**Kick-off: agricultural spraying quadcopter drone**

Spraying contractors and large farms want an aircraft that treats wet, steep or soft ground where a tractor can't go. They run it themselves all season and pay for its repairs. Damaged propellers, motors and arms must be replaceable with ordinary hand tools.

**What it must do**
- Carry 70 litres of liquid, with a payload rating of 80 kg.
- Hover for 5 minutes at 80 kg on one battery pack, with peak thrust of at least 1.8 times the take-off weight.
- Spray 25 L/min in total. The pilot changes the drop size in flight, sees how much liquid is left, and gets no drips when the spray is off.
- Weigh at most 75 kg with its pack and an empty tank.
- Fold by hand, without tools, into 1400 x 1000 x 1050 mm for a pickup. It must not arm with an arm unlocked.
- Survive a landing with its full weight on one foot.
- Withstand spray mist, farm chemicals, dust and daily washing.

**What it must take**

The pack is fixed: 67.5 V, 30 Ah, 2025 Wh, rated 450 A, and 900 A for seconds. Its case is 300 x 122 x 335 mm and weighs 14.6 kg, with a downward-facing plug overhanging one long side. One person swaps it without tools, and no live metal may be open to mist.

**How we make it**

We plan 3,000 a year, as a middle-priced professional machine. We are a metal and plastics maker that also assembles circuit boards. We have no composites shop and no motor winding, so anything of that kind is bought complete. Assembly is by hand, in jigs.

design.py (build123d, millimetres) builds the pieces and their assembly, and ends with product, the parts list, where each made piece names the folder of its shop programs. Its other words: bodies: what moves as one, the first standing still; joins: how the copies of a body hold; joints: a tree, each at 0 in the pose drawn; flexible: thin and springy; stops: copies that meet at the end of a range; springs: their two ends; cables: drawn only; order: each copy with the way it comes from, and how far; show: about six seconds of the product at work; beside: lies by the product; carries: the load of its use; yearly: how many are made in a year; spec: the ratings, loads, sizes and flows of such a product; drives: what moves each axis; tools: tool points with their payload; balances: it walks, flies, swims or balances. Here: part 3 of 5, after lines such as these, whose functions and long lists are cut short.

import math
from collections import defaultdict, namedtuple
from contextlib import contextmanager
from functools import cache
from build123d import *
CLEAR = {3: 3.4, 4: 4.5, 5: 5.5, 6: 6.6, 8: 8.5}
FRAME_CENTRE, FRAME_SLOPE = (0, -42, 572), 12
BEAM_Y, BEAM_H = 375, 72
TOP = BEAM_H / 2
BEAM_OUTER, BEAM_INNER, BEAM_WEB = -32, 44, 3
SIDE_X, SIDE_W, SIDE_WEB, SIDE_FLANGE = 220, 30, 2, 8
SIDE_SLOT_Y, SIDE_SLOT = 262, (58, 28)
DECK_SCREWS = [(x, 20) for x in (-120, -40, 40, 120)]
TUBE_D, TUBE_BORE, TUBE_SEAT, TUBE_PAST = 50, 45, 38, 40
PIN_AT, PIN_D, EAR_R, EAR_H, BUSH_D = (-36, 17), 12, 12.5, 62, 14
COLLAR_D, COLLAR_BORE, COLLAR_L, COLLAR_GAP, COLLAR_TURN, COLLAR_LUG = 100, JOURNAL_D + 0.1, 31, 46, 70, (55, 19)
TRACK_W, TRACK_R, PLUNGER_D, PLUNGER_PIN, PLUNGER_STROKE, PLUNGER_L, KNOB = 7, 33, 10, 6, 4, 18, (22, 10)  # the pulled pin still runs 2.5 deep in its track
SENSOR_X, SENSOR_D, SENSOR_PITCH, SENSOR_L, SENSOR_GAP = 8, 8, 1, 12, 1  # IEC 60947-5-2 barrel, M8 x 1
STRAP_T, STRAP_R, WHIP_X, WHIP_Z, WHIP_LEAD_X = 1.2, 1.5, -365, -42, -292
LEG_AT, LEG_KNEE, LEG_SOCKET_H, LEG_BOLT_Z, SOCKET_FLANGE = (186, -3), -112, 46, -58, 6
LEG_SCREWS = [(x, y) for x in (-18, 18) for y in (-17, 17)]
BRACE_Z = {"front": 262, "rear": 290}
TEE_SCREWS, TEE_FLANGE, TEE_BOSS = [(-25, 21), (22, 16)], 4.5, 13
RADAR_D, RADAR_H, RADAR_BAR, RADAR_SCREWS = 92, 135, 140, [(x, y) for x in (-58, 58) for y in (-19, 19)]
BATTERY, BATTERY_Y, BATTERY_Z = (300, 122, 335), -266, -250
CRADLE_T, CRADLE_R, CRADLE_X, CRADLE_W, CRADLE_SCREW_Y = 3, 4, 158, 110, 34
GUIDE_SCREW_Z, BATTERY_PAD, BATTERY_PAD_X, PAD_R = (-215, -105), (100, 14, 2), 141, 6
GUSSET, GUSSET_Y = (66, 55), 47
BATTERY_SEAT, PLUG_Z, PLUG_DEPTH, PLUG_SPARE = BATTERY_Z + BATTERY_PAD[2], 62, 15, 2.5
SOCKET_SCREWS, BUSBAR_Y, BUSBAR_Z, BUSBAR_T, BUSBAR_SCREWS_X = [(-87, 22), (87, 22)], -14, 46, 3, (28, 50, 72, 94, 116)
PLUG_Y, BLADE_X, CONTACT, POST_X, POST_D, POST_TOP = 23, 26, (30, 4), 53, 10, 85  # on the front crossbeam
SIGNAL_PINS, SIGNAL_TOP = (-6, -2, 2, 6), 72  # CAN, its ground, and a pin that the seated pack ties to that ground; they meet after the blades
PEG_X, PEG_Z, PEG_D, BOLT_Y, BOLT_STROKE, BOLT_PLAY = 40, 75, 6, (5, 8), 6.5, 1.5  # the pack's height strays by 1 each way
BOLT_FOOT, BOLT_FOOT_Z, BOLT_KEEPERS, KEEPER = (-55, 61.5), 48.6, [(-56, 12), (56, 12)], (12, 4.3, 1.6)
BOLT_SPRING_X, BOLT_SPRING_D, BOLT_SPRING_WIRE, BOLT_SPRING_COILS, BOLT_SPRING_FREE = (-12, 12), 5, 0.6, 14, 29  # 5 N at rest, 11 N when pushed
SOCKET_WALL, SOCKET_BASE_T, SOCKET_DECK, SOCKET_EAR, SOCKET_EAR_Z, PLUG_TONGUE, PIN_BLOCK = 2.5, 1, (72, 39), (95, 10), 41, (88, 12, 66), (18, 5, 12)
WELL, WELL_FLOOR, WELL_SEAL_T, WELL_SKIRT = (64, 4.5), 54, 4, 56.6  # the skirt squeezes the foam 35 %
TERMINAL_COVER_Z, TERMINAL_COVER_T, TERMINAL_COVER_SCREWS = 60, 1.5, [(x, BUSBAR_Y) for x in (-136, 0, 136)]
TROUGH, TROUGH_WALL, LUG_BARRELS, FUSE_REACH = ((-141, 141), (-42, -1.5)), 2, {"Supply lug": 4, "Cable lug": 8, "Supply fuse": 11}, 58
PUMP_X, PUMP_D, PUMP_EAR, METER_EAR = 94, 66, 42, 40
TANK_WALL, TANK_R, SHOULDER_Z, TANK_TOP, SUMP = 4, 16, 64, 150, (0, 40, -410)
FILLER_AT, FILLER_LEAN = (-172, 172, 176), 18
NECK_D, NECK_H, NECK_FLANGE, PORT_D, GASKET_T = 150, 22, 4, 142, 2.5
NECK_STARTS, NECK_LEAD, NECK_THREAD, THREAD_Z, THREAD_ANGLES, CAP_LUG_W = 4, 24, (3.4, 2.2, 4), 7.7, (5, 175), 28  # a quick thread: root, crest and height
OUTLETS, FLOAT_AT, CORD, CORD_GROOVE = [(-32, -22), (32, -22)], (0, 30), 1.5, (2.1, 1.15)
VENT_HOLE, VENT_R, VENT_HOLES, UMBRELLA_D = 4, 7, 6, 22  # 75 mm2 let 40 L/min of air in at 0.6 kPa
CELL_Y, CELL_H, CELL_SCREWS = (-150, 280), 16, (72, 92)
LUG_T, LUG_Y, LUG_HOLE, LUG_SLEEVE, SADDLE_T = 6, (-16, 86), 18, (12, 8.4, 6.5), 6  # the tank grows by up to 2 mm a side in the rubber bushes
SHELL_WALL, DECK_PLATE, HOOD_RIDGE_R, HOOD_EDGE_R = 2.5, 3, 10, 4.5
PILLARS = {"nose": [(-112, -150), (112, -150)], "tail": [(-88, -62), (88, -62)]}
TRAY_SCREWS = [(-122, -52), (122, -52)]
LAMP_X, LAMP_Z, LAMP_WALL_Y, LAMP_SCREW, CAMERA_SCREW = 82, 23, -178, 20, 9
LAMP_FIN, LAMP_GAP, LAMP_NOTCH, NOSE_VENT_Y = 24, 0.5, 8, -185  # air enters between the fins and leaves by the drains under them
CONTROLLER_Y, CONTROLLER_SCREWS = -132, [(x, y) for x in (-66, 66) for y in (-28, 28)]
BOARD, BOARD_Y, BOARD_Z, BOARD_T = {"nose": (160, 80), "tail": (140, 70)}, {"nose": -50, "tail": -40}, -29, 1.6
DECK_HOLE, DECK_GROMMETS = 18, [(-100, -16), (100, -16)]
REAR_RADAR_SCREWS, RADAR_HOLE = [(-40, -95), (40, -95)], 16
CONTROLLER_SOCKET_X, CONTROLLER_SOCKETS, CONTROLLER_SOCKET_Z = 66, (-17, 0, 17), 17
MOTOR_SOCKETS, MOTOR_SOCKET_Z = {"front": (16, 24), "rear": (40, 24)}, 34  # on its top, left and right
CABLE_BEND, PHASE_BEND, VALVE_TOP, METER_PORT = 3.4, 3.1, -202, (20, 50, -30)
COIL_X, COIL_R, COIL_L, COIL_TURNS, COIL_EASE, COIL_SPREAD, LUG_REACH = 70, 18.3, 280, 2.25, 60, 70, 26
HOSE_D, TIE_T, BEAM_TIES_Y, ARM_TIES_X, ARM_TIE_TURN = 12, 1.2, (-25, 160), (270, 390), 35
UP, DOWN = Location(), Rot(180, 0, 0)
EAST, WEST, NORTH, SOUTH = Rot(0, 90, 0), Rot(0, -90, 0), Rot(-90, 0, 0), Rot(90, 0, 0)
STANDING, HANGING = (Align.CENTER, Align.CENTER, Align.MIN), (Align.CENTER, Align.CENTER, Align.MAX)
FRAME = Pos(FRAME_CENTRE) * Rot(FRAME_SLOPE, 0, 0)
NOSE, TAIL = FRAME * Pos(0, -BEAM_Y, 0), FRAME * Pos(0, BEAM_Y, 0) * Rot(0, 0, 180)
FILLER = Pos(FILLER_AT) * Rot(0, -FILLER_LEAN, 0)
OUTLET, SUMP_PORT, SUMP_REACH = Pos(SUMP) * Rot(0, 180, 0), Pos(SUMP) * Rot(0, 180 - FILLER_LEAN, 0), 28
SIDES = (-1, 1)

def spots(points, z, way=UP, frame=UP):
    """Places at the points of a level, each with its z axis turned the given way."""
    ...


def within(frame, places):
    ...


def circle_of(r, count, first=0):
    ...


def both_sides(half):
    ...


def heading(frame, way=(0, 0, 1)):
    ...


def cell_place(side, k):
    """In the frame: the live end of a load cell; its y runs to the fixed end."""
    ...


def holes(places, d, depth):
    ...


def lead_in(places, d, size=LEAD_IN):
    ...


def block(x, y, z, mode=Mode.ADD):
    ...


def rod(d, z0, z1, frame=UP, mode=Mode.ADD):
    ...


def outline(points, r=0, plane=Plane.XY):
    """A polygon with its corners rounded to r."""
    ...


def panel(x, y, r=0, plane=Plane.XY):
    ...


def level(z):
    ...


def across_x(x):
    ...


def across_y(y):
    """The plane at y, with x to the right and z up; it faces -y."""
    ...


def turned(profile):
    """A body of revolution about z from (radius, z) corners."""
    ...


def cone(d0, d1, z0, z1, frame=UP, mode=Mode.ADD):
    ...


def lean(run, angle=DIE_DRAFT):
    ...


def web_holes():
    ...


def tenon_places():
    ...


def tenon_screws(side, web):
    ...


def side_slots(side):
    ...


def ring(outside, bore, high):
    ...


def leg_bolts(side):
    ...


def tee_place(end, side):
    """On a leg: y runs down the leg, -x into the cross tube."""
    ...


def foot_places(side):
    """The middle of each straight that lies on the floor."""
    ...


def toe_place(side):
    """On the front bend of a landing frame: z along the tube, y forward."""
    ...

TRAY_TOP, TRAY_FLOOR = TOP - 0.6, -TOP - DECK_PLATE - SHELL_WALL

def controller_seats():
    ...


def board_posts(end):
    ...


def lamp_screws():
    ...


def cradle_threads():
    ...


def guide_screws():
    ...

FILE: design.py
def make_battery():
    """18 cells in a ribbed case; its plug hangs over one side."""
    (long, wide, high), plug = BATTERY, PLUG_Z - BATTERY_SEAT
    socket = Pos(0, -BEAM_Y - BATTERY_Y + PLUG_Y, plug)
    with BuildPart() as pack:
        extrude(panel((3 - long / 2, long / 2 - 3), (4 - wide / 2, wide / 2 - 4), 8), high - 10)
        extrude(panel((-long / 2, long / 2), (-wide / 2, wide / 2), 14, level(high - 62)), 62)
        chamfer(pack.faces().sort_by(Axis.Z)[-1].edges(), 7)
        for side in SIDES:
            extrude(panel(sorted((side * (long / 2 - 45), side * long / 2)), (-wide / 2, wide / 2), 14), 32)  # bumpers
        for side in SIDES:
            for y in (-34, -14, 14, 34):
                block(sorted((side * (long / 2 - 5), side * long / 2)), (y - 5.5, y + 5.5), (20, high - 50))
            block(sorted((side * (long / 2 - 6), side * long)), (-8.5, 8.5), (0, high), Mode.SUBTRACT)
            extrude(outline([(side * (long / 2 - 2), 0), (side * long / 2, 0), (side * long / 2, 3)], 0, Plane.XZ), wide, both=True, mode=Mode.SUBTRACT)
            for x in range(-108, 109, 24):
                block((x - 7, x + 7), sorted((side * (wide / 2 - 6), side * wide)), (45, high - 80), Mode.SUBTRACT)
        extrude(panel((-62, 62), (-wide / 2 - 39, -wide / 2 + 12), 6, level(plug)), high - plug + 6)
        mouth = socket * Pos(0, 0, 4 + PLUG_SPARE)
        with Locations(mouth):
            Box(88.8, 12.8, 4 + PLUG_SPARE, align=HANGING, mode=Mode.SUBTRACT)
        with Locations(*spots([(-BLADE_X, 0), (BLADE_X, 0)], 0, UP, socket)):
            Box(CONTACT[0] + 2, CONTACT[1] + 0.04, PLUG_DEPTH + PLUG_SPARE, align=STANDING, mode=Mode.SUBTRACT)
        holes(spots([(x, 0) for x in SIGNAL_PINS], 0, DOWN, mouth), 2.04, PLUG_DEPTH)
        holes(posts := spots([(-POST_X, 0), (POST_X, 0)], 0, DOWN, socket), POST_D + 0.1, POST_TOP + PLUG_SPARE - PLUG_Z)
        lead_in(posts, POST_D + 0.1, 1)
        for side in SIDES:  # pegs for the socket's bolt
            rod(PEG_D, BOLT_Y[0] - PLUG_Y, -12, socket * Pos(side * PEG_X, 0, PEG_Z - PLUG_Z) * NORTH)
        extrude(panel((-112, 112), (-36, 36), 12, level(high)), -26, mode=Mode.SUBTRACT)
        extrude(outline(both_sides([(128, high - 4), (108, high + 16)]), 3, across_y(0)), 15, both=True)  # handle
        rod(14, high + 6, high + 8, Pos(34, -wide / 2 - 14))  # power button
    return pack.part


TERMINAL_DEPTH = 8


def busbar_screws(side):
    return [(side * x, BUSBAR_Y) for x in BUSBAR_SCREWS_X]


def make_socket_contact(side):
    """A bevelled blade that floats in the socket's tongue; its foot lies under a busbar, on two screws."""
    (wide, thick), foot = CONTACT, BUSBAR_SCREWS_X[:2]
    across = (side * BLADE_X - wide / 2, side * BLADE_X + wide / 2)
    with BuildPart() as contact:
        block(across, (PLUG_Y - thick / 2, PLUG_Y + thick / 2), (BUSBAR_Z - thick, PLUG_Z + PLUG_DEPTH))
        chamfer(contact.faces().sort_by(Axis.Z)[-1].edges(), 1.2)
        block(across, (BUSBAR_Y, PLUG_Y), (BUSBAR_Z - thick, BUSBAR_Z))
        block(sorted((side * (foot[0] - 8), side * (foot[1] + 8))), (BUSBAR_Y - 8, BUSBAR_Y + 8), (BUSBAR_Z - TERMINAL_DEPTH, BUSBAR_Z))
        holes(spots(busbar_screws(side)[:2], BUSBAR_Z), 6, TERMINAL_DEPTH)
    return contact.part


def make_signal_block():
    long, wide, high = PIN_BLOCK
    with BuildPart() as pins:
        block((-long / 2, long / 2), (PLUG_Y - wide / 2, PLUG_Y + wide / 2), (PLUG_TONGUE[2] - high, PLUG_TONGUE[2]))
        for x in SIGNAL_PINS:
            rod(2, PLUG_TONGUE[2], SIGNAL_TOP, Pos(x, PLUG_Y))
    return pins.part


INSERTS = {6: (9, TERMINAL_DEPTH), 3: (4.6, 6)}  # thread: hole and length


def insert_places(d):
    return spots(busbar_screws(-1)[2:] + busbar_screws(1)[2:], BUSBAR_Z) if d == 6 else spots(TERMINAL_COVER_SCREWS, TERMINAL_COVER_Z)


def make_insert(d):
    hole, long = INSERTS[d]
    with BuildPart() as insert:
        rod(hole + 0.08, -long, 0)
        holes([UP], d, long)
    return insert.part


def make_battery_bolt():
    """A spring in its foot holds it over both pegs; they push its bevels aside on the way down, and a thumb frees them. A ramp under each hook draws a high pack down."""
    r, top = PEG_D / 2, PEG_Z + PEG_D / 2 + BOLT_PLAY
    with BuildPart() as bolt:
        with BuildSketch():
            add(panel(BOLT_FOOT, (BOLT_FOOT_Z, WELL_FLOOR - 0.1), 1))
            add(panel((-PEG_X - r, PEG_X + r + 6), (BOLT_FOOT_Z, PEG_Z - 14), 1))
            add(panel((-12, 12), (BOLT_FOOT_Z, 108), 2))
            add(panel((-PEG_X - r - 7, PEG_X - r - 0.2), (WELL_FLOOR + 5, PEG_Z - 8)))
            for side in SIDES:
                add(Pos(side * PEG_X, 0) * outline([(-r - 7, PEG_Z - 9), (-r - 0.2, PEG_Z - 9), (-r - 0.2, top), (0.5, top), (2.5, top + 1), (2.5, top + 2), (-r - 2, top + 14), (-r - 7, top + 14)]))
            add(panel((BOLT_SPRING_X[0] - 3.5, BOLT_SPRING_X[1]), (0, WELL_FLOOR)), mode=Mode.SUBTRACT)
        extrude(amount=BOLT_Y[1] - BOLT_Y[0])
    return bolt.part


def make_bolt_spring():
    return ring(BOLT_SPRING_D, BOLT_SPRING_D - 2 * BOLT_SPRING_WIRE, BOLT_SPRING_X[1] - BOLT_SPRING_X[0])


def terminals():
    """What is bolted to the busbars, and where."""
    minus, plus = (spots(busbar_screws(side), BUSBAR_Z + BUSBAR_T) for side in SIDES)
    return {"Supply lug": minus[:1], "Supply fuse": plus[:1], "Cable lug": minus[1:] + plus[1:]}


def trough_room():
    """Round the busbars, between the posts for the cover; a rib keeps plus and minus apart."""
    (x0, x1), (y0, y1), high, k = *TROUGH, TERMINAL_COVER_Z - BUSBAR_Z, TROUGH_WALL + 0.4
    with BuildPart() as room:
        extrude(panel((x0 + k, x1 - k), (y0 + k, y1 - k), 2, level(TERMINAL_COVER_Z)), -high, taper=0.7)
        extrude(panel((-1.3, 1.3), (y0, y1), 0, level(BUSBAR_Z)), high - 2, taper=1, mode=Mode.SUBTRACT)
        for x, y in TERMINAL_COVER_SCREWS:
            cone(9.8, 9.2, BUSBAR_Z, TERMINAL_COVER_Z, Pos(x, y), Mode.SUBTRACT)
    return room.part


def make_terminal_gel():
    """Poured when the leads are bolted down: no live metal is left open to mist or wash water. It peels out for a repair."""
    top = BUSBAR_Z + BUSBAR_T + LUG_PALM
    with BuildPart() as gel:
        add(trough_room())
        add([Pos(*busbar_screws(side)[2], BUSBAR_Z) * make_busbar() for side in SIDES], mode=Mode.SUBTRACT)
        for piece, places in terminals().items():
            add([p * make_cable_lug(LUG_BARRELS[piece]) for p in places], mode=Mode.SUBTRACT)
        for d, high in ((14, 1.5), (10, 7.5)):  # washers and screw heads
            holes(spots(busbar_screws(-1) + busbar_screws(1), top + high), d, high)
        holes(spots(busbar_screws(-1) + busbar_screws(1), top), CLEAR[6], top - BUSBAR_Z)
    return gel.part


def socket_body(wall=0.0):
    """Trough, deck, tongue and posts; with wall, the hollow under them."""
    def upstand(x, y, top, r=4):
        extrude(panel((-x + wall, x - wall), (y[0] + wall, y[1] - wall), max(r - wall, 0), level(rim)), top - wall - rim, taper=0.7)
    rim, (long, wide, top), (y0, y1), slope = TOP + SOCKET_BASE_T, PLUG_TONGUE, BOLT_Y, Pos(0, BOLT_KEEPERS[0][1], WELL_FLOOR) * Rot(-FRAME_SLOPE - 2, 0, 0)
    with BuildPart() as drain:
        extrude(panel((3 - WELL[0] - wall, WELL[0] - 3 + wall), (0, 2 * BEAM_INNER), 0, level(WELL_FLOOR)), rim - WELL_FLOOR, taper=1)
        split(bisect_by=Plane(slope).offset(-wall))
    with BuildPart() as groove:  # for the bolt and its spring, with a block between them that the spring bears on
        for x, half in ((BOLT_FOOT[1], (y1 - y0) / 2 + 0.2), (BOLT_SPRING_X[1], BOLT_SPRING_D / 2 + 0.3)):
            extrude(panel((-x - wall, x + wall), ((y0 + y1) / 2 - half - wall, (y0 + y1) / 2 + half + wall), 0, level(BOLT_FOOT_Z - wall)), 8, taper=-0.6)
        if not wall:
            extrude(panel((BOLT_SPRING_X[0] - 3, BOLT_SPRING_X[0]), (0, 2 * y1), 0, level(BOLT_FOOT_Z)), WELL_FLOOR - 0.4 - BOLT_FOOT_Z, taper=0.6, mode=Mode.SUBTRACT)
    with BuildPart() as body:
        upstand(SOCKET_DECK[0], (TROUGH[1][1] - 2, SOCKET_DECK[1]), WELL_FLOOR)
        upstand(WELL[0] - 0.5, (BOLT_Y[0], BEAM_INNER + 2), WELL_FLOOR)
        add([drain.part, groove.part], mode=Mode.SUBTRACT)
        upstand(TROUGH[0][1], TROUGH[1], BUSBAR_Z if wall else TERMINAL_COVER_Z)
        upstand(long / 2 + 0.3, (PLUG_Y - wide / 2 - 0.3, PLUG_Y + wide / 2 + 0.3), top, 1)
        for side in SIDES:
            post = [(POST_D / 2 + 0.2 - wall, rim), (POST_D / 2 - 0.2 - wall, POST_TOP - 6), (POST_D / 4, POST_TOP)]
            add(Pos(side * POST_X, PLUG_Y) * turned([(0, rim), *post[:2 if wall else 3], (0, POST_TOP - 6 * (wall > 0))]))
        for x, y in BOLT_KEEPERS:
            cone(7, 7.4, rim + 2.5, WELL_FLOOR, Pos(x, y), Mode.SUBTRACT) if wall else cone(7.4, 7.2, WELL_FLOOR - 2, WELL_FLOOR, Pos(x, y))
    return body.part


def lead_recess():
    """Round the signal lead's notch the wall leans, so that the mould shuts on a slope."""
    y, rim = TROUGH[1][0], TOP + SOCKET_BASE_T
    with BuildPart() as recess:
        extrude(outline([(y - 1, rim), (y, rim), (y + 0.4, rim + 5), (y + 0.7, TERMINAL_COVER_Z), (y - 1, TERMINAL_COVER_Z)], 0, Plane.YZ), 5, both=True)
    return recess.part


def socket_hollow():
    """All that is open downward. The contacts and the signal block go in from here."""
    rim, (wide, thick), foot, (long, deep, _) = TOP + SOCKET_BASE_T, CONTACT, BUSBAR_SCREWS_X[:2], PIN_BLOCK
    with BuildPart() as hollow:
        add(socket_body(SOCKET_WALL))
        for place in insert_places(6):
            cone(15, 15.4, -TERMINAL_DEPTH, 0, place, Mode.SUBTRACT)
        for side in SIDES:
            across = (side * BLADE_X - wide / 2 - 0.2, side * BLADE_X + wide / 2 + 0.2)
            for x, y, top in ((across, (PLUG_Y - thick / 2 - 0.2, PLUG_Y + thick / 2 + 0.2), PLUG_TONGUE[2]), (across, (BUSBAR_Y, PLUG_Y), BUSBAR_Z),
                              (sorted((side * (foot[0] - 8.2), side * (foot[1] + 8.2))), (BUSBAR_Y - 8.2, BUSBAR_Y + 8.2), BUSBAR_Z)):
                extrude(panel(x, y, 0, level(top)), rim - top, taper=-0.6)
        extrude(panel((-long / 2 - 0.05, long / 2 + 0.05), (PLUG_Y - deep / 2 - 0.05, PLUG_Y + deep / 2 + 0.05), 0, level(PLUG_TONGUE[2])), -SOCKET_WALL - 1, taper=-0.6)
        extrude(outline(both_sides([(2.8, rim), (2.2, rim + 4.4)]), 0, across_y(0)), -TROUGH[1][0])  # for the signal lead
        add(lead_recess(), mode=Mode.SUBTRACT)
    return hollow.part


def make_battery_socket():
    """It floors the hood's well and drains it to the rear. Its posts centre the pack before the blades meet, and take its shaking."""
    rim, (reach, half) = TOP + SOCKET_BASE_T, SOCKET_EAR
    with BuildPart() as socket:
        add(socket_body())
        extrude(panel((-reach, reach), (SOCKET_SCREWS[0][1] - half, SOCKET_SCREWS[0][1] + half), 4, level(rim)), SOCKET_EAR_Z - rim, taper=2)
        add([trough_room(), socket_hollow(), lead_recess()], mode=Mode.SUBTRACT)
        for piece, places in terminals().items():  # the leads are laid into notches, which are taped shut while the gel sets
            r = LUG_BARRELS[piece] / 2
            with BuildSketch(*[p * Pos(0, TROUGH[1][0] + TROUGH_WALL + 1 - BUSBAR_Y, barrel_height(2 * r)) * SOUTH for p in places]):
                add(outline(both_sides([(r + 0.1, -r), (r + 0.4, 12)]), r / 2))
            extrude(amount=TROUGH_WALL + 1, mode=Mode.SUBTRACT)
        for d, (hole, long) in INSERTS.items():
            for place in insert_places(d):
                cone(hole - 0.08, hole + 0.08, -long, 0, place, Mode.SUBTRACT)
        for place in insert_places(3):
            cone(3.4, 3.8, BUSBAR_Z - TERMINAL_COVER_Z, 0, place, Mode.SUBTRACT)
        for x, y in BOLT_KEEPERS:
            cone(2.7, 2.9, WELL_FLOOR - 12.5, WELL_FLOOR, Pos(x, y), Mode.SUBTRACT)
        for x, y in SOCKET_SCREWS:
            cone(CLEAR[4], CLEAR[4] + 0.2, rim, SOCKET_EAR_Z, Pos(x, y), Mode.SUBTRACT)
    return socket.part


def socket_base_outline():
    (_, x), (y0, y1), (reach, half) = *TROUGH, SOCKET_EAR
    return both_sides([(x, y0), (x, y1 + 4), (reach, y1 + 4), (reach, SOCKET_SCREWS[0][1] + half), (SOCKET_DECK[0], SOCKET_SCREWS[0][1] + half), (SOCKET_DECK[0], SOCKET_DECK[1]),
                       (WELL[0] - 0.5, SOCKET_DECK[1]), (WELL[0] - 0.5, BEAM_INNER + 2)])


def make_socket_base():
    """It shuts the socket from below, and insulates the contacts from the frame."""
    with BuildPart() as base:
        extrude(outline(socket_base_outline(), 2), SOCKET_BASE_T)
        holes(spots(SOCKET_SCREWS, SOCKET_BASE_T), CLEAR[4], SOCKET_BASE_T)
    return base.part


def well_seal_outline():
    (x, y), end = (WELL[0] - 1, WELL[1] - 0.3), 39
    return [(-x - 7, y - 5.7), (x + 7, y - 5.7), (x + 7, end), (x, end), (x, y + 4), (x - 4, y), (4 - x, y), (-x, y + 4), (-x, end), (-x - 7, end)]


def make_well_seal():  # closed-cell foam
    with BuildPart() as seal:
        extrude(outline(well_seal_outline(), 1), WELL_SEAL_T)
    return seal.part


def make_plug_seal():
    """Sponge on the socket's tongue, as the plug's mouth squeezes it: each contact passes through a hole of its own."""
    (wide, thick), play = CONTACT, 0.05
    with BuildPart() as seal:
        extrude(panel((-43.5, 43.5), (PLUG_Y - 5.5, PLUG_Y + 5.5), 1), PLUG_SPARE)
        for x in (-BLADE_X, BLADE_X):
            block((x - wide / 2 - play, x + wide / 2 + play), (PLUG_Y - thick / 2 - play, PLUG_Y + thick / 2 + play), (0, PLUG_SPARE), Mode.SUBTRACT)
        holes(spots([(x, PLUG_Y) for x in SIGNAL_PINS], PLUG_SPARE), 2 + 2 * play, PLUG_SPARE)
    return seal.part


TERMINAL_COVER, TERMINAL_COVER_HOLES = (282, 40), [(x, 8) for x, _ in TERMINAL_COVER_SCREWS]


def make_terminal_cover():
    with BuildPart() as cover:
        with BuildSketch():
            RectangleRounded(*TERMINAL_COVER, 4)
        extrude(amount=TERMINAL_COVER_T)
        holes(spots(TERMINAL_COVER_HOLES, TERMINAL_COVER_T), CLEAR[3], TERMINAL_COVER_T)
    return cover.part


BUSBAR = (108, 20)


def make_busbar():
    with BuildPart() as bar:
        extrude(panel((-BUSBAR[0] / 2, BUSBAR[0] / 2), (-BUSBAR[1] / 2, BUSBAR[1] / 2), 4), BUSBAR_T)
        holes(spots([(x - BUSBAR_SCREWS_X[2], 0) for x in BUSBAR_SCREWS_X], BUSBAR_T), CLEAR[6], BUSBAR_T)
    return bar.part


LUG_PALM = 2


def barrel_height(d):
    return min(d / 2 + 0.2, 4.2)


def make_cable_lug(barrel, reach=LUG_REACH):  # crimped on its lead
    with BuildPart() as lug:
        extrude(panel((-6, 6), (-13, 7), 2), LUG_PALM)
        rod(barrel, -reach, -10, Pos(0, 0, barrel_height(barrel)) * NORTH)
        holes([Pos(0, 0, LUG_PALM)], 6.4, LUG_PALM)
    return lug.part


# ---------------------------------------------------------------- tank
def faceted(facets, wall):
    """A convex body inside the facets (point, outward normal), every edge rounded to TANK_R; with wall, its inside."""
    with BuildPart() as core:
        Box(1400, 1400, 1400)
        for at, normal in facets:
            normal = Vector(normal).normalized()
            split(bisect_by=Plane(Vector(at) - normal * TANK_R, z_dir=normal), keep=Keep.BOTTOM)
        offset(amount=TANK_R - wall, kind=Kind.ARC)
    return core.part


def walls(half, z, leans):
    """Facets on the edges of a symmetric outline at z, each leaning in by its angle (upward if positive)."""
    ring = [(-half[0][0], half[0][1]), *half, (-half[-1][0], half[-1][1])]
    facets = []
    for (x0, y0), (x1, y1), lean in zip(ring, ring[1:], leans):
        length, rise = math.hypot(x1 - x0, y1 - y0), math.tan(math.radians(lean))
        facets += [((side * x0, y0, z), (side * (y1 - y0) / length, (x0 - x1) / length, rise)) for side in (SIDES if y0 != y1 else (1,))]
    return facets


TANK_BELT, TANK_BELLY = [(172, -190), (243, -110), (243, 222), (165, 328)], [(142, -178), (197, -120), (197, 240), (140, 318)]


@cache
def tank_body(wall=0.0):
    shoulder = [((0, 0, SHOULDER_Z), (0, 0, -1)), ((0, 0, TANK_TOP), (0, 0, 1)), *walls(TANK_BELT, SHOULDER_Z + TANK_R, (4,) * 5), *walls(TANK_BELT, 104, (52, 54, 58, 52, 30))]
    belly = [((0, 0, 110), (0, 0, 1)), (SUMP, (0, 0, -1)), *walls(TANK_BELLY, SHOULDER_Z, (-1.5,) * 5), *walls(TANK_BELLY, -165, (-26, -24, -22, -27, -35))]
    with BuildPart() as body:
        add(lower := faceted(belly, wall))
        add(upper := faceted(shoulder, wall))
        fillet(new_edges(lower, upper, combined=body.part), 5 + wall)
        add(filler_boss(wall))
    return body.part

def filler_boss(wall):
    r, slope = NECK_D / 2 + 16 - 0.65 * wall, math.tan(math.radians(FILLER_LEAN + 4))
    with BuildPart() as boss:
        with Locations((0, 0, -wall)):
            Cone(r + (130 - wall) * slope, r, 130 - wall, align=HANGING)
        fillet(boss.edges().sort_by(Axis.Z)[-1], 8 - wall)
    with BuildPart() as trimmed:
        add(FILLER * boss.part)
        for at, normal in [((0, 0, SHOULDER_Z + TANK_R + 6), (0, 0, -1)), *walls(TANK_BELT, SHOULDER_Z + TANK_R, (6,) * 5)]:
            normal = Vector(normal).normalized()
            split(bisect_by=Plane(Vector(at) - normal * (wall + 1.5), z_dir=normal), keep=Keep.BOTTOM)
    return trimmed.part


def make_tank():
    with BuildPart() as tank:
        add(tank_body())
        add(tank_body(TANK_WALL), mode=Mode.SUBTRACT)
        holes([FILLER], PORT_D, TANK_WALL + 1)
        holes([SUMP_PORT * Pos(0, 0, SUMP_REACH)], PORT_D, 2 * SUMP_REACH)  # routed while the tank stands on its filler boss
    return tank.part


def neck_bore():
    """Under the lip that carries the strainer."""
    r = NECK_D / 2
    return turned([(0, 0), (r - 3.5, 0), (r - 4, NECK_H - 4.5), (r - 5, NECK_H - 3.5), (0, NECK_H - 3.5)])


def thread_flank(way):
    """The groove's upper or lower flank where a lug of the cap lies in it: x runs outward, y up the slope."""
    (root, crest, high), r, pitch = NECK_THREAD, NECK_D / 2, NECK_LEAD / NECK_STARTS
    middle = THREAD_Z - NECK_LEAD * THREAD_ANGLES[0] / 360 + pitch / 2
    slope, flank = math.atan(NECK_LEAD / (math.pi * (NECK_D + high))), math.atan((root - crest) / 2 / high)
    return Plane(Pos(r, 0, middle + way * (pitch - root) / 2) * Rot(math.degrees(slope), 0, 0) * Rot(0, -way * math.degrees(flank), 0))


def make_tank_neck():
    """A flange for the weld, a four-start thread for the cap, and a lip for the gasket and the strainer."""
    r, bore, (root, crest, high), (first, last) = NECK_D / 2, PORT_D / 2 - 4, NECK_THREAD, THREAD_ANGLES
    foot = root + (root - crest) / high
    with BuildPart() as start:
        with BuildLine() as helix:
            Helix(NECK_LEAD, NECK_LEAD * (last - first) / 360, r)
        sweep(outline([(r - 1, -foot / 2), (r + high, -crest / 2), (r + high, crest / 2), (r - 1, foot / 2)], 0, Plane.XZ), helix.wire(), is_frenet=True)
    with BuildPart() as neck:
        rim = [(r + 9, 0), (r + 9, NECK_FLANGE - 0.4), (r + 1, NECK_FLANGE), (r, NECK_FLANGE + 0.5), (r, NECK_H - 1), (r - 1, NECK_H)]
        add(turned([(bore, 0), *rim, (bore + 2, NECK_H), (bore + 2, NECK_H - 1.5), (bore, NECK_H - 1.5)]))
        with Locations((0, 0, THREAD_Z)), PolarLocations(0, NECK_STARTS, first):
            add(start.part)
        add(neck_bore(), mode=Mode.SUBTRACT)
    return neck.part


CAP_UNDER, CAP_WALL, CAP_RIM = NECK_H + GASKET_T, 3.5, NECK_FLANGE + 3
CAP_D, CAP_BORE, CAP_TOP, CAP_SKIRT = 180, NECK_D + 2 * NECK_THREAD[2] + 1.6, CAP_UNDER + CAP_WALL, 2.2
CAP_LOBES, CAP_FLUTE, CAP_DISH, CAP_DOME = 8, (28, 6.5), (58, 9), 17  # radius and depth of a flute, and of the dish


def cap_outline(step):
    """A cap's lobed rim, moved in by step."""
    r, deep = CAP_FLUTE
    with BuildSketch() as section:
        Circle(CAP_D / 2 - step)
        with PolarLocations(CAP_D / 2 + r - deep, CAP_LOBES, 180 / CAP_LOBES):
            Circle(r + step, mode=Mode.SUBTRACT)
        fillet(section.vertices(), 12 - step)
    return section.face()


def cap_dish(wall=0.0):
    """The ring that is sunk round the vent's dome; grown by the wall, its underside."""
    (r, deep), k = CAP_DISH, 0.8 * wall
    return turned([(CAP_DOME - k, CAP_TOP), (CAP_DOME + 3 - k, CAP_TOP - deep - wall), (r - 5 + k, CAP_TOP - deep - wall), (r + k, CAP_TOP)])


def cap_body(vent):
    with BuildPart() as cap:
        loft([level(z) * cap_outline(lean(z - CAP_RIM)) for z in (CAP_RIM, CAP_TOP)], ruled=True)
        fillet(cap.faces().sort_by(Axis.Z)[-1].edges(), 3)
        if vent:
            with BuildPart(mode=Mode.SUBTRACT) as dish:
                add(cap_dish())
                with BuildSketch(level(CAP_TOP - CAP_DISH[1])):
                    with PolarLocations((CAP_DISH[0] + CAP_DOME) / 2, CAP_LOBES):
                        Rectangle(CAP_DISH[0] - CAP_DOME + 2, 2.6)
                extrude(amount=CAP_DISH[1] - 1, taper=2, mode=Mode.SUBTRACT)
    return cap.part


def cap_lugs(keep):
    """The lugs that run in the neck's thread; above them, the windows through which the mould forms them."""
    half, lugs = CAP_LUG_W / 2 + 0.5 * (keep == Keep.TOP), []
    for turn in (Rot(0, 0, 360 * k / NECK_STARTS) for k in range(NECK_STARTS)):
        with BuildPart() as lug:
            loft([turn * panel((NECK_D / 2 + 0.55 - k, CAP_D), (-half - k, half + k), 0, level(z)) for z, k in ((CAP_RIM, 0), (CAP_TOP, lean(CAP_TOP - CAP_RIM, 3.2)))], ruled=True)
            cone(CAP_BORE + 0.4, CAP_BORE + 1, CAP_RIM, CAP_TOP, Rot(0, 0, 45), Mode.INTERSECT)
            split(bisect_by=Plane(turn * thread_flank(1).location).offset(-0.04), keep=keep)
            split(bisect_by=Plane(turn * thread_flank(-1).location).offset(0.5))
        lugs.append(lug.part)
    return lugs


def cap_room(vent):
    """The bore, with a rim that holds the gasket, and the hollows of the lobes."""
    with BuildSketch() as lobes:
        add(cap_outline(CAP_SKIRT))
        with Locations(Rot(0, 0, 180 / CAP_LOBES)):
            Circle(CAP_BORE / 2 + CAP_SKIRT, mode=Mode.SUBTRACT)
        fillet([v for v in lobes.vertices() if Vector(v).length < CAP_BORE / 2 + CAP_SKIRT + 0.01], 1)
    with BuildPart() as room:
        cone(CAP_BORE, CAP_BORE - 0.6, CAP_RIM, CAP_UNDER)
        add(Pos(0, 0, CAP_UNDER - 2) * ring(CAP_GASKET[1] + 0.5, CAP_GASKET[1] - 3, 2), mode=Mode.SUBTRACT)
        for lobe in lobes.faces():
            extrude(level(CAP_RIM) * (lobe if lobe.normal_at().Z > 0 else -lobe), CAP_UNDER - CAP_RIM, taper=1)
        if vent:
            add(cap_dish(CAP_WALL - 0.5), mode=Mode.SUBTRACT)
    return room.part


def cap_holes(vent):
    with BuildPart() as pins:
        for (x, y), d in [(p, VENT_HOLE) for p in [(0, 0), *circle_of(VENT_R, VENT_HOLES)]] if vent else [*[(p, 16.4) for p in OUTLETS], (FLOAT_AT, 10.4)]:
            cone(d, d + 0.2, CAP_UNDER, CAP_TOP, Pos(x, y))
    return pins.part


def tank_cap(vent):
    with BuildPart() as cap:
        add(cap_body(vent))
        add([cap_room(vent), cap_holes(vent), *cap_lugs(Keep.TOP)], mode=Mode.SUBTRACT)
        add(cap_lugs(Keep.BOTTOM))
    return cap.part


def make_filler_cap():
    return tank_cap(True)


def make_outlet_cap():
    return tank_cap(False)


CAP_GASKET = (NECK_D - 1.5, PORT_D - 7, 4)  # closed-cell foam: a hand-tight cap squeezes it to GASKET_T


def make_cap_gasket():
    return ring(*CAP_GASKET)


def make_tank_lug():
    """Cored from the side that lies on the saddle."""
    with BuildPart() as lug:
        extrude(panel((-16, 16), LUG_Y, 8, level(LUG_T / 2)), LUG_T / 2, taper=1)
        mirror(about=level(LUG_T / 2))
        with BuildSketch():
            with Locations((0, 48)), GridLocations(14, 17, 2, 4):
                RectangleRounded(11, 14, 4)
        extrude(amount=LUG_T - 3.5, taper=2, mode=Mode.SUBTRACT)
        holes([Pos(0, 0, LUG_T)], LUG_HOLE, LUG_T)
    return lug.part


def make_tank_saddle():
    """It carries the lug on the load cell's live end, so that the plastic is only pressed."""
    with BuildPart() as saddle:
        extrude(panel((-14, 14), LUG_Y, 8), SADDLE_T)
        holes([Pos(0, 0, SADDLE_T)], CLEAR[8], SADDLE_T)
    return saddle.part


def make_load_cell():
    with BuildPart() as cell:
        block((-12, 12), (-12, 102), (0, CELL_H))
        block((-12, 12), (-12, 62), (0, 1.5), Mode.SUBTRACT)
        block((-12, 12), (40, 102), (CELL_H - 3, CELL_H), Mode.SUBTRACT)
        holes([Pos(12, y, CELL_H / 2) * EAST for y in (44, 52)], 9, 24)
        holes([Pos(0, 0, CELL_H)], 8, CELL_H)
        holes(spots([(0, y) for y in CELL_SCREWS], CELL_H), CLEAR[5], CELL_H)
        holes(spots([(0, y) for y in CELL_SCREWS], CELL_H), 9.5, CELL_H - 8)
    return cell.part


def make_strainer():
    with BuildPart() as basket:
        add(turned([(0, -50), (54, -50), (65, NECK_H - 1.5), (68.8, NECK_H - 1.5), (68.8, NECK_H), (63.5, NECK_H), (52.7, -48.5), (0, -48.5)]))
        holes(spots(circle_of(30, 6), -48), 22, 3)
    return basket.part


def make_breather():
    """A rubber umbrella under the cap's six vents: it lets air in and no liquid out."""
    stem, rim, seat = VENT_HOLE / 2 + 0.1, UMBRELLA_D / 2, -CAP_WALL
    return turned([(0, seat - 2), (3, seat - 2), (rim, seat - 0.6), (rim, seat), (rim - 1, seat), (3, seat - 1), (3, seat), (stem, seat), (stem, 0), (stem + 0.7, 0), (stem - 0.5, 3), (0, 3)])


def make_outlet_elbow():
    with BuildPart() as elbow:
        rod(16, -12, 0)
        with BuildSketch():
            RegularPolygon(12, 6, major_radius=False)
        extrude(amount=22)
        add(ring(16.8 + 2 * CORD_GROOVE[0], 16.8, CORD_GROOVE[1]), mode=Mode.SUBTRACT)
        rod(14, -38, 0, Pos(0, 0, 13) * NORTH)
        rod(21, -37, -24, Pos(0, 0, 13) * NORTH)  # hose nut
        rod(11, -12, 13, mode=Mode.SUBTRACT)
        rod(10, -38, 3, Pos(0, 0, 13) * NORTH, Mode.SUBTRACT)
    return elbow.part


def make_level_float():
    with BuildPart() as switch:
        for d, z0, z1 in ((18, -5, 0), (10, 0, 14), (8, -55, -5), (24, -45, -22)):
            rod(d, z0, z1)
        add(DOWN * ring(10.8 + 2 * CORD_GROOVE[0], 10.8, CORD_GROOVE[1]), mode=Mode.SUBTRACT)
    return switch.part


PUMP_Z = -PUMP_D / 2 - 3


def make_pump():
    with BuildPart() as pump:
        extrude(panel((-PUMP_EAR - 7, PUMP_EAR + 7), (-14, 14), 5), -3)
        block((-16, 16), (-45, 45), (-8, 0))
        axis = Pos(0, 0, PUMP_Z) * NORTH
        for d, y0, y1 in ((PUMP_D - 8, -50, 20), (PUMP_D, 20, 52), (14, 52, 76), (21, 62, 75)):
            rod(d, y0, y1, axis)
        rod(10, 0, 48, Pos(0, 36, PUMP_Z) * DOWN)
        rod(16, 36, 47, Pos(0, 36, PUMP_Z) * DOWN)  # hose nut
        for d, y0, y1 in ((50, 24, 48), (11, 48, 76), (8.06, 0, 24)):
            rod(d, y0, y1, axis, Mode.SUBTRACT)
        rod(8, 0, 48, Pos(0, 36, PUMP_Z) * DOWN, Mode.SUBTRACT)
        holes(spots([(-PUMP_EAR, 0), (PUMP_EAR, 0)], 0), CLEAR[3], 3)
    return pump.part


def make_pump_impeller():
    with BuildPart() as impeller:
        rod(8, 0.1, 25)
        rod(47, 24.1, 27)
        with Locations((0, 0, 27)):
            with PolarLocations(15, 6):
                Box(16, 2, 20.8, align=STANDING)
    return impeller.part


def make_flow_meter():  # two channels
    with BuildPart() as meter:
        extrude(panel((-9, 9), (-METER_EAR - 7, METER_EAR + 7), 5), -3)
        extrude(panel((-34, 34), (-30, 30), 6), -46)
        for side in SIDES:
            port = Pos(side * METER_PORT[0], 0, METER_PORT[2]) * NORTH
            rod(10, -METER_PORT[1], METER_PORT[1], port)
            for way in (UP, DOWN):
                rod(16, METER_PORT[1] - 12, METER_PORT[1] - 1, port * way)  # hose nuts
            rod(8, -METER_PORT[1], METER_PORT[1], port, Mode.SUBTRACT)
        holes(spots([(0, -METER_EAR), (0, METER_EAR)], 0), CLEAR[3], 3)
    return meter.part


# ---------------------------------------------------------------- bought electronics
def make_flight_controller():
    with BuildPart() as module:
        extrude(panel((-73, 73), (-35, 35), 5), 3)
        extrude(panel((-58, 58), (-35, 35), 5), 28)
        with Locations((0, -8, 28)):
            with GridLocations(8, 0, 14, 1):
                Box(2, 46, 9, align=STANDING)
        for x, y in both_sides([*MOTOR_SOCKETS.values()]):
            rod(12, 28, MOTOR_SOCKET_Z, Pos(x, y))
        for y in CONTROLLER_SOCKETS:
            rod(12, -CONTROLLER_SOCKET_X, CONTROLLER_SOCKET_X, Pos(0, y, CONTROLLER_SOCKET_Z) * EAST)
        holes(spots(CONTROLLER_SCREWS, 3), CLEAR[3], 3)
    return module.part


def make_lamp():
    with BuildPart() as lamp:
        extrude(panel((-27, 27), (-11, 11), 4), 43)
        with Locations((0, -10, 6)):
            with GridLocations(4.5, 0, 11, 1):
                Box(1.5, LAMP_FIN + 1, 37, align=(Align.CENTER, Align.MAX, Align.MIN))
        with Locations(*spots([(-17, 0), (0, 0), (17, 0)], 43)):
            Cone(3, 7.5, 5, align=HANGING, mode=Mode.SUBTRACT)
        holes(spots([(-LAMP_SCREW, 0), (LAMP_SCREW, 0)], 0, DOWN), 3, 8)
    return lamp.part


def make_camera():
    with BuildPart() as camera:
        extrude(panel((-14, 14), (-11, 11), 4), 36)
        rod(16, 36, 43)
        holes(spots([(-CAMERA_SCREW, 0), (CAMERA_SCREW, 0)], 0, DOWN), 3, 8)
    return camera.part


def make_rear_radar():
    with BuildPart() as radar:
        extrude(panel((-55, 55), (-28, 28), 10), -42)
        chamfer(radar.faces().sort_by(Axis.Z)[0].edges(), 6)
        holes(spots([(x, 0) for x, _ in REAR_RADAR_SCREWS], 0), 4, 10)
    return radar.part


def make_rtk_antenna():
    """Its wedge foot stands it upright on the sloping tail."""
    with BuildPart() as antenna:
        with Locations(Rot(FRAME_SLOPE, 0, 0) * Pos(0, 0, -6)):
            Cone(18, 15.5, 99, align=STANDING)
        fillet(antenna.edges().sort_by(Axis.Z)[-1], 6)
        split(bisect_by=Plane.XY)
        rod(12, -12, 0)
    return antenna.part


def make_whip_base():
    with BuildPart() as base:
        rod(TUBE_D + 4, -7, 7, EAST)
        block((-7, 7), (-9, 9), (WHIP_Z - 7, -20))
        block((-7, 7), (-5.05, 5.05), (WHIP_Z - 7, WHIP_Z + 7.2), Mode.SUBTRACT)
        rod(4, -9, 9, Pos(0, 0, WHIP_Z) * NORTH)
        rod(TUBE_D, -10, 10, EAST, Mode.SUBTRACT)
    return base.part


def make_whip():
    with BuildPart() as whip:
        rod(13, -5, 5, NORTH)
        rod(9.5, -150, 0)
        rod(4.04, -5, 5, NORTH, Mode.SUBTRACT)
    return whip.part


def make_lock_sensor():
    with BuildPart() as sensor:
        rod(SENSOR_D, -SENSOR_L, 0)
    return sensor.part


# ---------------------------------------------------------------- the kit beside the aircraft
def make_charger():
    """A case between two side frames, whose top bars are its handles; a battery stands in the bay."""
    body, cheek, top, sill, floor = 200, 255, 478, 400, 395
    with BuildPart() as charger:
        extrude(outline([(-300, 45), (305, 45), (305, top), (-175, top), (-300, 425)], 12, Plane.YZ), body, both=True)
        extrude(outline([(-45, top), (105, floor), (262, floor), (268, top)], 0, Plane.YZ), 178, both=True, mode=Mode.SUBTRACT)  # scoop
        extrude(panel((-155, 155), (122, 252), 10, level(floor)), -305, mode=Mode.SUBTRACT)  # pocket for the battery
        extrude(panel((-66, 66), (80, 130), 6, level(floor + 20)), -45, mode=Mode.SUBTRACT)  # and for its plug
        block((-44, 44), (96, 108), (floor - 26, floor - 21))
        with BuildPart() as frame:
            extrude(outline([(-315, 15), (315, 15), (315, top + 12), (-180, top + 12), (-315, 430)], 28, across_x(body + 17)), cheek - body - 17)
            opening = [(-235, sill), (50, sill), (70, sill + 24), (125, sill + 24), (145, sill), (255, sill), (255, top - 24), (-170, top - 24), (-235, sill + 26)]
            extrude(outline(opening, 9, across_x(cheek)), body - cheek, mode=Mode.SUBTRACT)
            extrude(outline(both_sides([(245, 0), (220, 50)]), 0, across_x(cheek)), body - cheek, mode=Mode.SUBTRACT)  # between the feet
            fillet(frame.faces().sort_by(Axis.X)[-1].edges().filter_by(lambda e: e.center().Z > 60), 5)
            extrude(panel((-270, 270), (75, sill - 22), 20, across_x(cheek)), -8, mode=Mode.SUBTRACT)
            block((cheek - 12, cheek), (-47, -43), (75, sill - 22), Mode.SUBTRACT)  # seam between the side covers
            for d in range(40, 171, 32):  # fan grille
                add(Pos(cheek - 14, -150, 185) * EAST * ring(d, d - 16, 8), mode=Mode.SUBTRACT)
            block((body, body + 17), (-300, 305), (50, sill))
            for y in ((-300, -240), (260, 305)):
                block((body, body + 17), y, (sill, 425 if y[0] < 0 else top))
            block((145, 178), (180, 194), (90, floor + 45))  # guide rib
            for y in (-280, 280):
                rod(36, 0, 16, Pos(cheek - 19, y))
        add(mirror(frame.part, Plane.YZ, mode=Mode.PRIVATE))
        desk = Plane(Pos(0, -205, 484) * Rot(18, 0, 0))
        extrude(panel((-105, 110), (-68, 68), 14, desk), -45, taper=-8)  # bezel
        extrude(panel((-88, 93), (-52, 52), 8, desk), -3, mode=Mode.SUBTRACT)  # display
        extrude(panel((142, 187), (-30, 15), 20, desk), -30)  # button
        lip = [(60, 385), (85, 408), (130, 408), (150, 392), (body, 392), (body, 420)]
        extrude(outline(both_sides(lip), 0, across_y(-299)), 10)  # the top cover's edge
        extrude(panel((-170, 170), (90, 330), 16, across_y(-292)), 10, mode=Mode.SUBTRACT)  # front panel
        for y in (-315, 290):
            block((-body - 17, body + 17), (y, y + 25), (28, 58))
    return charger.part


def make_remote_control():
    with BuildPart() as remote:
        extrude(panel((-100, 100), (-50, 62), 10, level(18)), 32)
        for side in SIDES:
            loft([panel(sorted((side * (76 + k), side * (138 - k))), (k - 72, 64 - k), 26 - k, level(z)) for z, k in ((0, 8), (14, 0), (44, 0), (50.5, 5))], ruled=True)
        extrude(panel((-76, 76), (-32, 52), 4, level(50)), -1.5, mode=Mode.SUBTRACT)
        for side in SIDES:
            rod(28, 50, 54, Pos(side * 107, 10))
            rod(8, 54, 72, Pos(side * 107, 10))
            rod(10, 0, 150, Pos(side * 82, 52, 38) * Rot(-62, 0, 0))
    return remote.part


def make_point_marker():
    with BuildPart() as marker:
        extrude(panel((-28, 28), (-24, 24), 10), 32)
        rod(40, 32, 82)
        fillet(marker.edges().sort_by(Axis.Z)[-1], 8)
    return marker.part


# ---------------------------------------------------------------- standard parts
def hexagon(across):
    return outline(circle_of(across / math.sqrt(3), 6))


@cache
def make_cap_screw(d, length):  # ISO 4762
    head, key = {3: (5.5, 2.5), 4: (7, 3), 5: (8.5, 4), 6: (10, 5), 8: (13, 6)}[d]
    with BuildPart() as screw:
        rod(d, -length, 0)
        rod(head, 0, d)
        extrude(Pos(0, 0, d) * hexagon(key), -0.55 * d, mode=Mode.SUBTRACT)
    return screw.part


@cache
def make_button_screw(d, length):  # ISO 7380
    head, key = {3: (5.7, 2), 4: (7.6, 2.5), 5: (9.5, 3), 6: (10.5, 4)}[d]
    with BuildPart() as screw:
        add(turned([(0, -length), (d / 2, -length), (d / 2, 0), (head / 2, 0), (head / 2, 0.08 * d), (0.42 * head, 0.3 * d), (0.26 * head, 0.55 * d), (0, 0.55 * d)]))
        extrude(Pos(0, 0, 0.55 * d) * hexagon(key), -0.35 * d, mode=Mode.SUBTRACT)
    return screw.part


def make_tapping_screw(d, length):  # ISO 7049
    head, high = {3.5: (6.6, 2.9), 4.2: (8, 3.1)}[d]
    with BuildPart() as screw:
        add(turned([(0, -length), (d / 2, -length), (d / 2, 0), (head / 2, 0), (head / 2, 0.6 * high), (0.35 * head, high), (0, high)]))
        for x, y in ((d / 2, 0.5), (0.5, d / 2)):
            block((-x, x), (-y, y), (0.4 * high, high), Mode.SUBTRACT)
    return screw.part


def make_set_screw(d, length):  # ISO 4026
    with BuildPart() as screw:
        rod(d, -length, 0)
        extrude(hexagon(d / 2), -d / 2, mode=Mode.SUBTRACT)
    return screw.part


@cache
def make_nut(d, across, high):
    with BuildPart() as nut:
        extrude(hexagon(across), high)
        rod(d, 0, high, mode=Mode.SUBTRACT)
    return nut.part


def make_lock_nut(d):  # ISO 10511
    return make_nut(d, *{4: (7, 5), 6: (10, 7), 8: (13, 9.5)}[d])


def make_open_ring(outside, bore, high, gap):
    with BuildPart() as clip:
        add(ring(outside, bore, high))
        block((0, outside), (-gap / 2, gap / 2), (0, high), Mode.SUBTRACT)
    return clip.part


def make_grommet(hole, wall, length):
    """A flanged rubber bush, a little over its hole's size; its barb springs out behind the wall."""
    r = hole / 2
    barb = [(r - wall, -length - 2), (r - 0.3, -length - 2), (r + 0.5, -length)]
    with BuildPart() as grommet:
        add(turned([*barb, (r + 0.15, -length), (r + 0.15, 0), (r + 1.5, 0), (r + 1.5, 0.8), (r - wall, 0.8)]))
    return grommet.part


def make_slot_grommet():
    with BuildPart() as grommet:
        for grow, z0, z1, mode in ((3, 0, 0.8, Mode.ADD), (0.3, -SIDE_WEB, 0, Mode.ADD), (1, -SIDE_WEB - 0.8, -SIDE_WEB, Mode.ADD), (-2.4, -SIDE_WEB - 0.8, 0.8, Mode.SUBTRACT)):
            with BuildSketch(level(z0)):
                SlotOverall(SIDE_SLOT[0] + grow, SIDE_SLOT[1] + grow)
            extrude(amount=z1 - z0, mode=mode)
    return grommet.part


def make_o_ring(bore):
    with BuildPart() as seal:
        Torus((bore + CORD) / 2, CORD / 2)
    return seal.part


def hose_offset(half):
    return half + TIE_T + HOSE_D / 2 + 0.3


def make_hose_tie(section):
    """A cable tie round the section, with an eye for the hose below it."""
    eye = (0, -hose_offset(section.bounding_box().max.Y))
    with BuildPart() as tie:
        with BuildSketch():
            add(section)
            offset(amount=TIE_T)
            with Locations(eye):
                Circle(HOSE_D / 2 + 1.8)
                Circle(HOSE_D / 2 + 0.3, mode=Mode.SUBTRACT)
            add(section, mode=Mode.SUBTRACT)
        extrude(amount=4, both=True)
    return tie.part


def make_plunger():
    """The M10 x 1 body of an indexing plunger, from its shoulder."""
    with BuildPart() as body:
        rod(PLUNGER_D, -PLUNGER_L, 0)
        extrude(hexagon(13), 3)
        rod(PLUNGER_PIN + 0.06, -PLUNGER_L, 3, mode=Mode.SUBTRACT)
        rod(8, 2 - PLUNGER_L, 3 + PLUNGER_STROKE - PLUNGER_L, mode=Mode.SUBTRACT)
    return body.part


def make_plunger_pin():
    tip = TRACK_R + 0.5 - PLUNGER_STROKE - COLLAR_LUG[0]
    with BuildPart() as pin:
        for d, z0, z1 in ((PLUNGER_PIN, tip, 4), (7.8, 2 - PLUNGER_L, 3 - PLUNGER_L), (KNOB[0], 3.2, 3.2 + KNOB[1])):
            rod(d, z0, z1)
        chamfer(pin.edges().sort_by(Axis.Z)[0], 0.3)
        fillet(pin.edges().sort_by(Axis.Z)[-1], 4)
    return pin.part


def make_hinge_bush():
    with BuildPart() as bush:
        add(turned([(PIN_D / 2 + 0.02, -15), (BUSH_D / 2 + 0.02, -15), (BUSH_D / 2 + 0.02, 0), (10, 0), (10, 1), (PIN_D / 2 + 0.02, 1)]))
    return bush.part


# ---------------------------------------------------------------- where each copy stands, in the order of assembly
AT, BODIES, JOINS, STEPS = defaultdict(list), defaultdict(list, frame=[]), [], [[]]
JOINTS, STOPS, DRIVES, SPRINGS, CABLES = [], [], [], [], []
FOLDED, PULLED, READY, SPIN = defaultdict(dict), {}, {}, {}


def rounded(vector):
    return [round(v, 4) for v in vector]


def register(piece, places, body):
    first = len(AT[piece]) + 1
    AT[piece] += places
    names = [f"{piece}-{first + k}" for k in range(len(places))]
    BODIES[body] += names
    return names


def put(piece, places, body="frame", way=(0, 0, 1), travel=30):
    """Copies that come in from the given way of their own places; without a way, the first of a group."""
    names, steps = register(piece, places, body), {}
    for name, place in zip(names, places):
        steps.setdefault(way and tuple(rounded(heading(place, way))), []).append(name)
    STEPS[-1] += [{"put": some, "from": list(source), "travel": travel} if source else {"put": some} for source, some in steps.items()]
    return names


def unit(piece, place, body):
    """The other half of the bought unit that was put last."""
    STEPS[-1][-1]["put"] += (names := register(piece, [place], body))
    return names[0]


@contextmanager
def group(name, frame, way, travel):
    STEPS.append([])
    yield
    steps = STEPS.pop()
    STEPS[-1] += [{"group": name, "steps": steps}, {"put": ["@" + name], "from": rounded(heading(frame, way)), "travel": travel}]


def join(how, some, others):
    JOINS.extend([a, b, how] for a in some for b in others)


def hinge(name, on, place, **more):
    JOINTS.append({"name": name, "type": "hinge", "on": on, "moves": name, "at": rounded(place.position), "axis": rounded(heading(place)), **more})


def stop(joint, at, a, b):
    STOPS.append({"joint": joint, "at": at, "between": [a, b]})


def slide(name, on, place, stroke, pair, **more):
    """The sliding half of a lock; a spring keeps it in."""
    JOINTS.append({"name": name, "type": "slide", "on": on, "moves": name, "at": rounded(place.position), "axis": rounded(heading(place)), "range": [0, stroke], **more})
    for at in (0, stroke):
        stop(name, at, *pair[::-1])


def tie_on(piece, places, carrier, body="frame"):
    STEPS[-1].append({"put": (names := register(piece, places, body)), "in_place": "tied"})
    join("tie", names, carrier)


def pour(piece, places, carrier, body="frame"):
    STEPS[-1].append({"put": (names := register(piece, places, body)), "in_place": "poured"})
    join("glue", names, carrier)


def fit_grommets(beam, crossbeam):
    join("press", put("Web grommet", within(beam, web_holes())), crossbeam)
    if beam is TAIL:
        join("press", put("Cable liner", within(beam, tenon_places()), travel=45), crossbeam)
    return crossbeam


def build_frame():
    front = fit_grommets(NOSE, put("Front crossbeam", [NOSE], way=None))
    beams = [put(name, [FRAME], way=(0, 1, 0), travel=50) for name in ("Left side beam", "Right side beam")]
    with group("rear crossbeam", FRAME, (0, 1, 0), 50):
        rear = fit_grommets(TAIL, put("Rear crossbeam", [TAIL], way=None))
    join("glue", front + rear, sum(beams, []))  # epoxy fills the gap round each masked tenon: 3 MPa at 300 N m of twist
    for side in SIDES:
        outer, inner = (tenon_screws(side, way) for way in (side, -side))
        put("Beam screw", within(FRAME, outer))
        STEPS[-1].append({"put": register("Beam screw", within(FRAME, inner), "frame"), "path": [[-15 * side, 0, 0], rounded(heading(FRAME, (0, 0, 100)))]})
    for side, beam in zip(SIDES, beams):
        join("press", put("Slot grommet", within(FRAME, side_slots(side))), beam)
        tie_on("Beam tie", [FRAME * Pos(side * SIDE_X, y, 0) * SOUTH for y in BEAM_TIES_Y], beam)
    cells = [FRAME * cell_place(side, k) for side in SIDES for k in (0, 1)]
    put("Load cell", cells)
    put("Load cell screw", [cell * Pos(0, y, 8) for cell in cells for y in CELL_SCREWS])
    bay = FRAME * Pos(0, BATTERY_Y, 0)
    with group("battery bay", FRAME, (0, 0, -1), 30):
        cradle = put("Battery cradle", [bay], way=None)
        for side in SIDES:
            gussets = [bay * Rot(0, 0, 90 - 90 * side) * Pos(CRADLE_X + CRADLE_T, k * GUSSET_Y + CRADLE_T / 2, -TOP - CRADLE_T) * SOUTH for k in SIDES]
            join("weld", put("Cradle gusset", gussets, way=(1, -1, 0)), cradle)  # TIG
        join("glue", put("Battery pad", spots([(side * BATTERY_PAD_X, 0) for side in SIDES], BATTERY_Z, Rot(0, 0, 90), bay)), cradle)
        guides = [bay * Rot(0, 0, turn) * Pos(CRADLE_X, 0, 0) * WEST for turn in (0, 180)]
        put("Battery guide", guides)
        put("Guide screw", [guide * p * Pos(0, 0, CRADLE_T) for guide in guides for p in guide_screws()])
        under = bay * Pos(0, 0, BATTERY_Z - CRADLE_T)
        for side, name in zip(SIDES, ("left pump", "right pump")):
            pump = under * Pos(side * PUMP_X, 0, 0)
            case, shaft = put("Pump", [pump], way=(0, 0, -1))[0], pump * Pos(0, 0, PUMP_Z) * NORTH
            DRIVES.append({"joint": name, "by": [case, unit("Pump impeller", shaft, name)], "rated": 0.16, "peak": 0.4, "speed": 48000})
            hinge(name, "frame", shaft)
            SPIN[name] = 2880
        put("Flow meter", [under], way=(0, 0, -1))
        put("Unit screw, thread lock", spots(cradle_threads(), -3, DOWN, under))
    put("Cradle screw, thread lock", spots([(side * SIDE_X, k * CRADLE_SCREW_Y) for side in SIDES for k in SIDES], -TOP - CRADLE_T, DOWN, bay))
    with group("battery socket", NOSE, (0, 0, 1), 30):
        socket = put("Battery socket", [NOSE], way=None)
        for piece in ("Socket contact", "Minus contact", "Signal block"):
            join("glue", put(piece, [NOSE], way=(0, 0, -1), travel=50), socket)  # bedded in sealant
        for piece, d in (("Socket insert", 6), ("Cover insert", 3)):
            join("press", put(piece, within(NOSE, insert_places(d))), socket)
        join("glue", put("Socket base", [NOSE * Pos(0, 0, TOP)], way=(0, 0, -1)), socket)
        ends = [NOSE * Pos(x, sum(BOLT_Y) / 2, BOLT_FOOT_Z + BOLT_SPRING_D / 2) for x in BOLT_SPRING_X]
        spring = put("Bolt spring", [ends[0] * EAST], way=(-1, 0, 0))[0]
        bolt = put("Battery bolt", [NOSE * Pos(0, BOLT_Y[1], 0) * SOUTH], "battery lock", (0, 1, 0))[0]
        put("Bolt keeper", spots(BOLT_KEEPERS, WELL_FLOOR, UP, NOSE))
        put("Keeper screw", spots(BOLT_KEEPERS, WELL_FLOOR + KEEPER[2], UP, NOSE))
        join("glue", put("Well seal", [NOSE * Pos(0, 0, WELL_FLOOR)]), socket)
        join("glue", put("Plug seal", [NOSE * Pos(0, 0, PLUG_TONGUE[2])]), socket)
    slide("battery lock", "frame", ends[1] * WEST, BOLT_STROKE, [*socket, bolt])
    SPRINGS.append({"copy": spring, "from": ["frame", rounded(ends[0].position)], "to": ["battery lock", rounded(ends[1].position)]})
    put("Socket screw", spots(SOCKET_SCREWS, SOCKET_EAR_Z, UP, NOSE))
    bars = put("Busbar", spots([busbar_screws(side)[2] for side in SIDES], BUSBAR_Z, UP, NOSE))
    for piece, places in terminals().items():
        put(piece, within(NOSE, places))
    palms = spots(busbar_screws(-1) + busbar_screws(1), BUSBAR_Z + BUSBAR_T + LUG_PALM, UP, NOSE)
    put("Terminal washer", palms)
    put("Terminal screw", [p * Pos(0, 0, 1.5) for p in palms])
    pour("Terminal gel", [NOSE], socket + bars)
    put("Terminal cover", [NOSE * Pos(0, BUSBAR_Y - 8, TERMINAL_COVER_Z)])
    put("Lamp screw", spots(TERMINAL_COVER_SCREWS, TERMINAL_COVER_Z + TERMINAL_COVER_T, UP, NOSE))


def build_end(end, beam):
    """A deck with its electronics, and the tray under it."""
    with group(end + " deck", beam, (0, 0, -1), 90):
        plate = put(end.title() + " deck", [beam], way=None)
        join("press", put("Board standoff", spots(board_posts(end), -TOP - DECK_PLATE, UP, beam), way=(0, 0, -1)), plate)
        join("press", put("Deck grommet", spots(DECK_GROMMETS, -TOP, UP, beam)), plate)
        if end == "nose":
            put("Lamp washer", [beam * Pos(x, LAMP_WALL_Y, z) * SOUTH for x, z in lamp_screws()[:4]])  # they keep the lamps' heat out of the deck
            put("Lamp", [beam * Pos(side * LAMP_X, LAMP_WALL_Y - LAMP_GAP, LAMP_Z) * SOUTH for side in SIDES])
            put("Camera", [beam * Pos(0, LAMP_WALL_Y, LAMP_Z) * SOUTH])
            put("Lamp screw", [beam * Pos(x, LAMP_WALL_Y + DECK_PLATE, z) * NORTH for x, z in lamp_screws()])
            put("Flight controller", [beam * Pos(0, CONTROLLER_Y, -TOP)])
            put("Unit screw, thread lock", spots(controller_seats(), 3 - TOP, UP, beam))
        put("Hub board" if end == "nose" else "Weighing board", [beam * Pos(0, BOARD_Y[end], BOARD_Z)])
        put("Board screw", spots(board_posts(end), BOARD_Z + BOARD_T, UP, beam))
    put("Deck screw, thread lock", spots(DECK_SCREWS, -TOP - DECK_PLATE, DOWN, beam))
    put(end.title() + " tray", [beam], way=(0, 0, -1), travel=90)
    if end == "nose":
        put("Tray screw", spots(TRAY_SCREWS, TRAY_FLOOR, DOWN, beam))
    else:
        put("Rear radar", [beam * Pos(0, REAR_RADAR_SCREWS[0][1], TRAY_FLOOR)], way=(0, 0, -1))
        put("Radar screw", spots(REAR_RADAR_SCREWS, -TOP, UP, beam))
    put("Cover pillar", spots(PILLARS[end], -TOP, UP, beam))
    put("Pillar screw", spots(PILLARS[end], TRAY_FLOOR, DOWN, beam))


def build_landing_gear():
    sockets = [beam * Pos(side * LEG_AT[0], LEG_AT[1], -TOP) for beam in (NOSE, TAIL) for side in SIDES]
    put("Leg socket", sockets, way=(0, 0, -1))
    put("Leg socket screw", [p for socket in sockets for p in spots(LEG_SCREWS, -6, DOWN, socket)])
    legs = {}
    for side, name in zip(SIDES, ("Left landing frame", "Right landing frame")):
        with group(name.lower(), FRAME, (0, 0, -1), 50):
            legs[side] = put(name, [Location()], way=None)
            join("weld", put("Toe step", [toe_place(side)], way=(0, 1, 0)), legs[side])  # TIG
            join("glue", put("Foot pad", foot_places(side), way=(0, -1, 0)), legs[side])
        bolts = [p * Rot(180, 0, 0) for p in leg_bolts(side)]
        put("Leg bolt", [p * Pos(0, 0, 18) for p in bolts], travel=55)
        put("Leg nut", [p * DOWN * Pos(0, 0, 18) for p in bolts], travel=16)
    for end in BRACE_Z:
        tees, facing = [tee_place(end, side) for side in SIDES], tee_place(end, 1)
        halves = [put("Tee half", [tee if side > 0 else tee * DOWN])[0] for side, tee in zip(SIDES, tees)]
        with group(end + " cross tube", facing, (0, 0, -1), 40):
            brace = put(end.title() + " cross tube", [Location()], way=None)
            if end == "front":
                join("clamp", put("Nose radar", [RADAR], way=(0, 0, -1)) + put("Radar clamp", [RADAR]), brace)
                put("Radar screw", spots(RADAR_SCREWS, 4.5, UP, RADAR))
        halves += [put("Tee half", [tee * DOWN if side > 0 else tee])[0] for side, tee in zip(SIDES, tees)]
        join("clamp", halves, brace)
        join("clamp", halves[::2], legs[-1])
        join("clamp", halves[1::2], legs[1])
        put("Tee screw", [p for tee in tees for way in (UP, DOWN) for p in spots(TEE_SCREWS, TEE_FLANGE, UP, tee * way)])
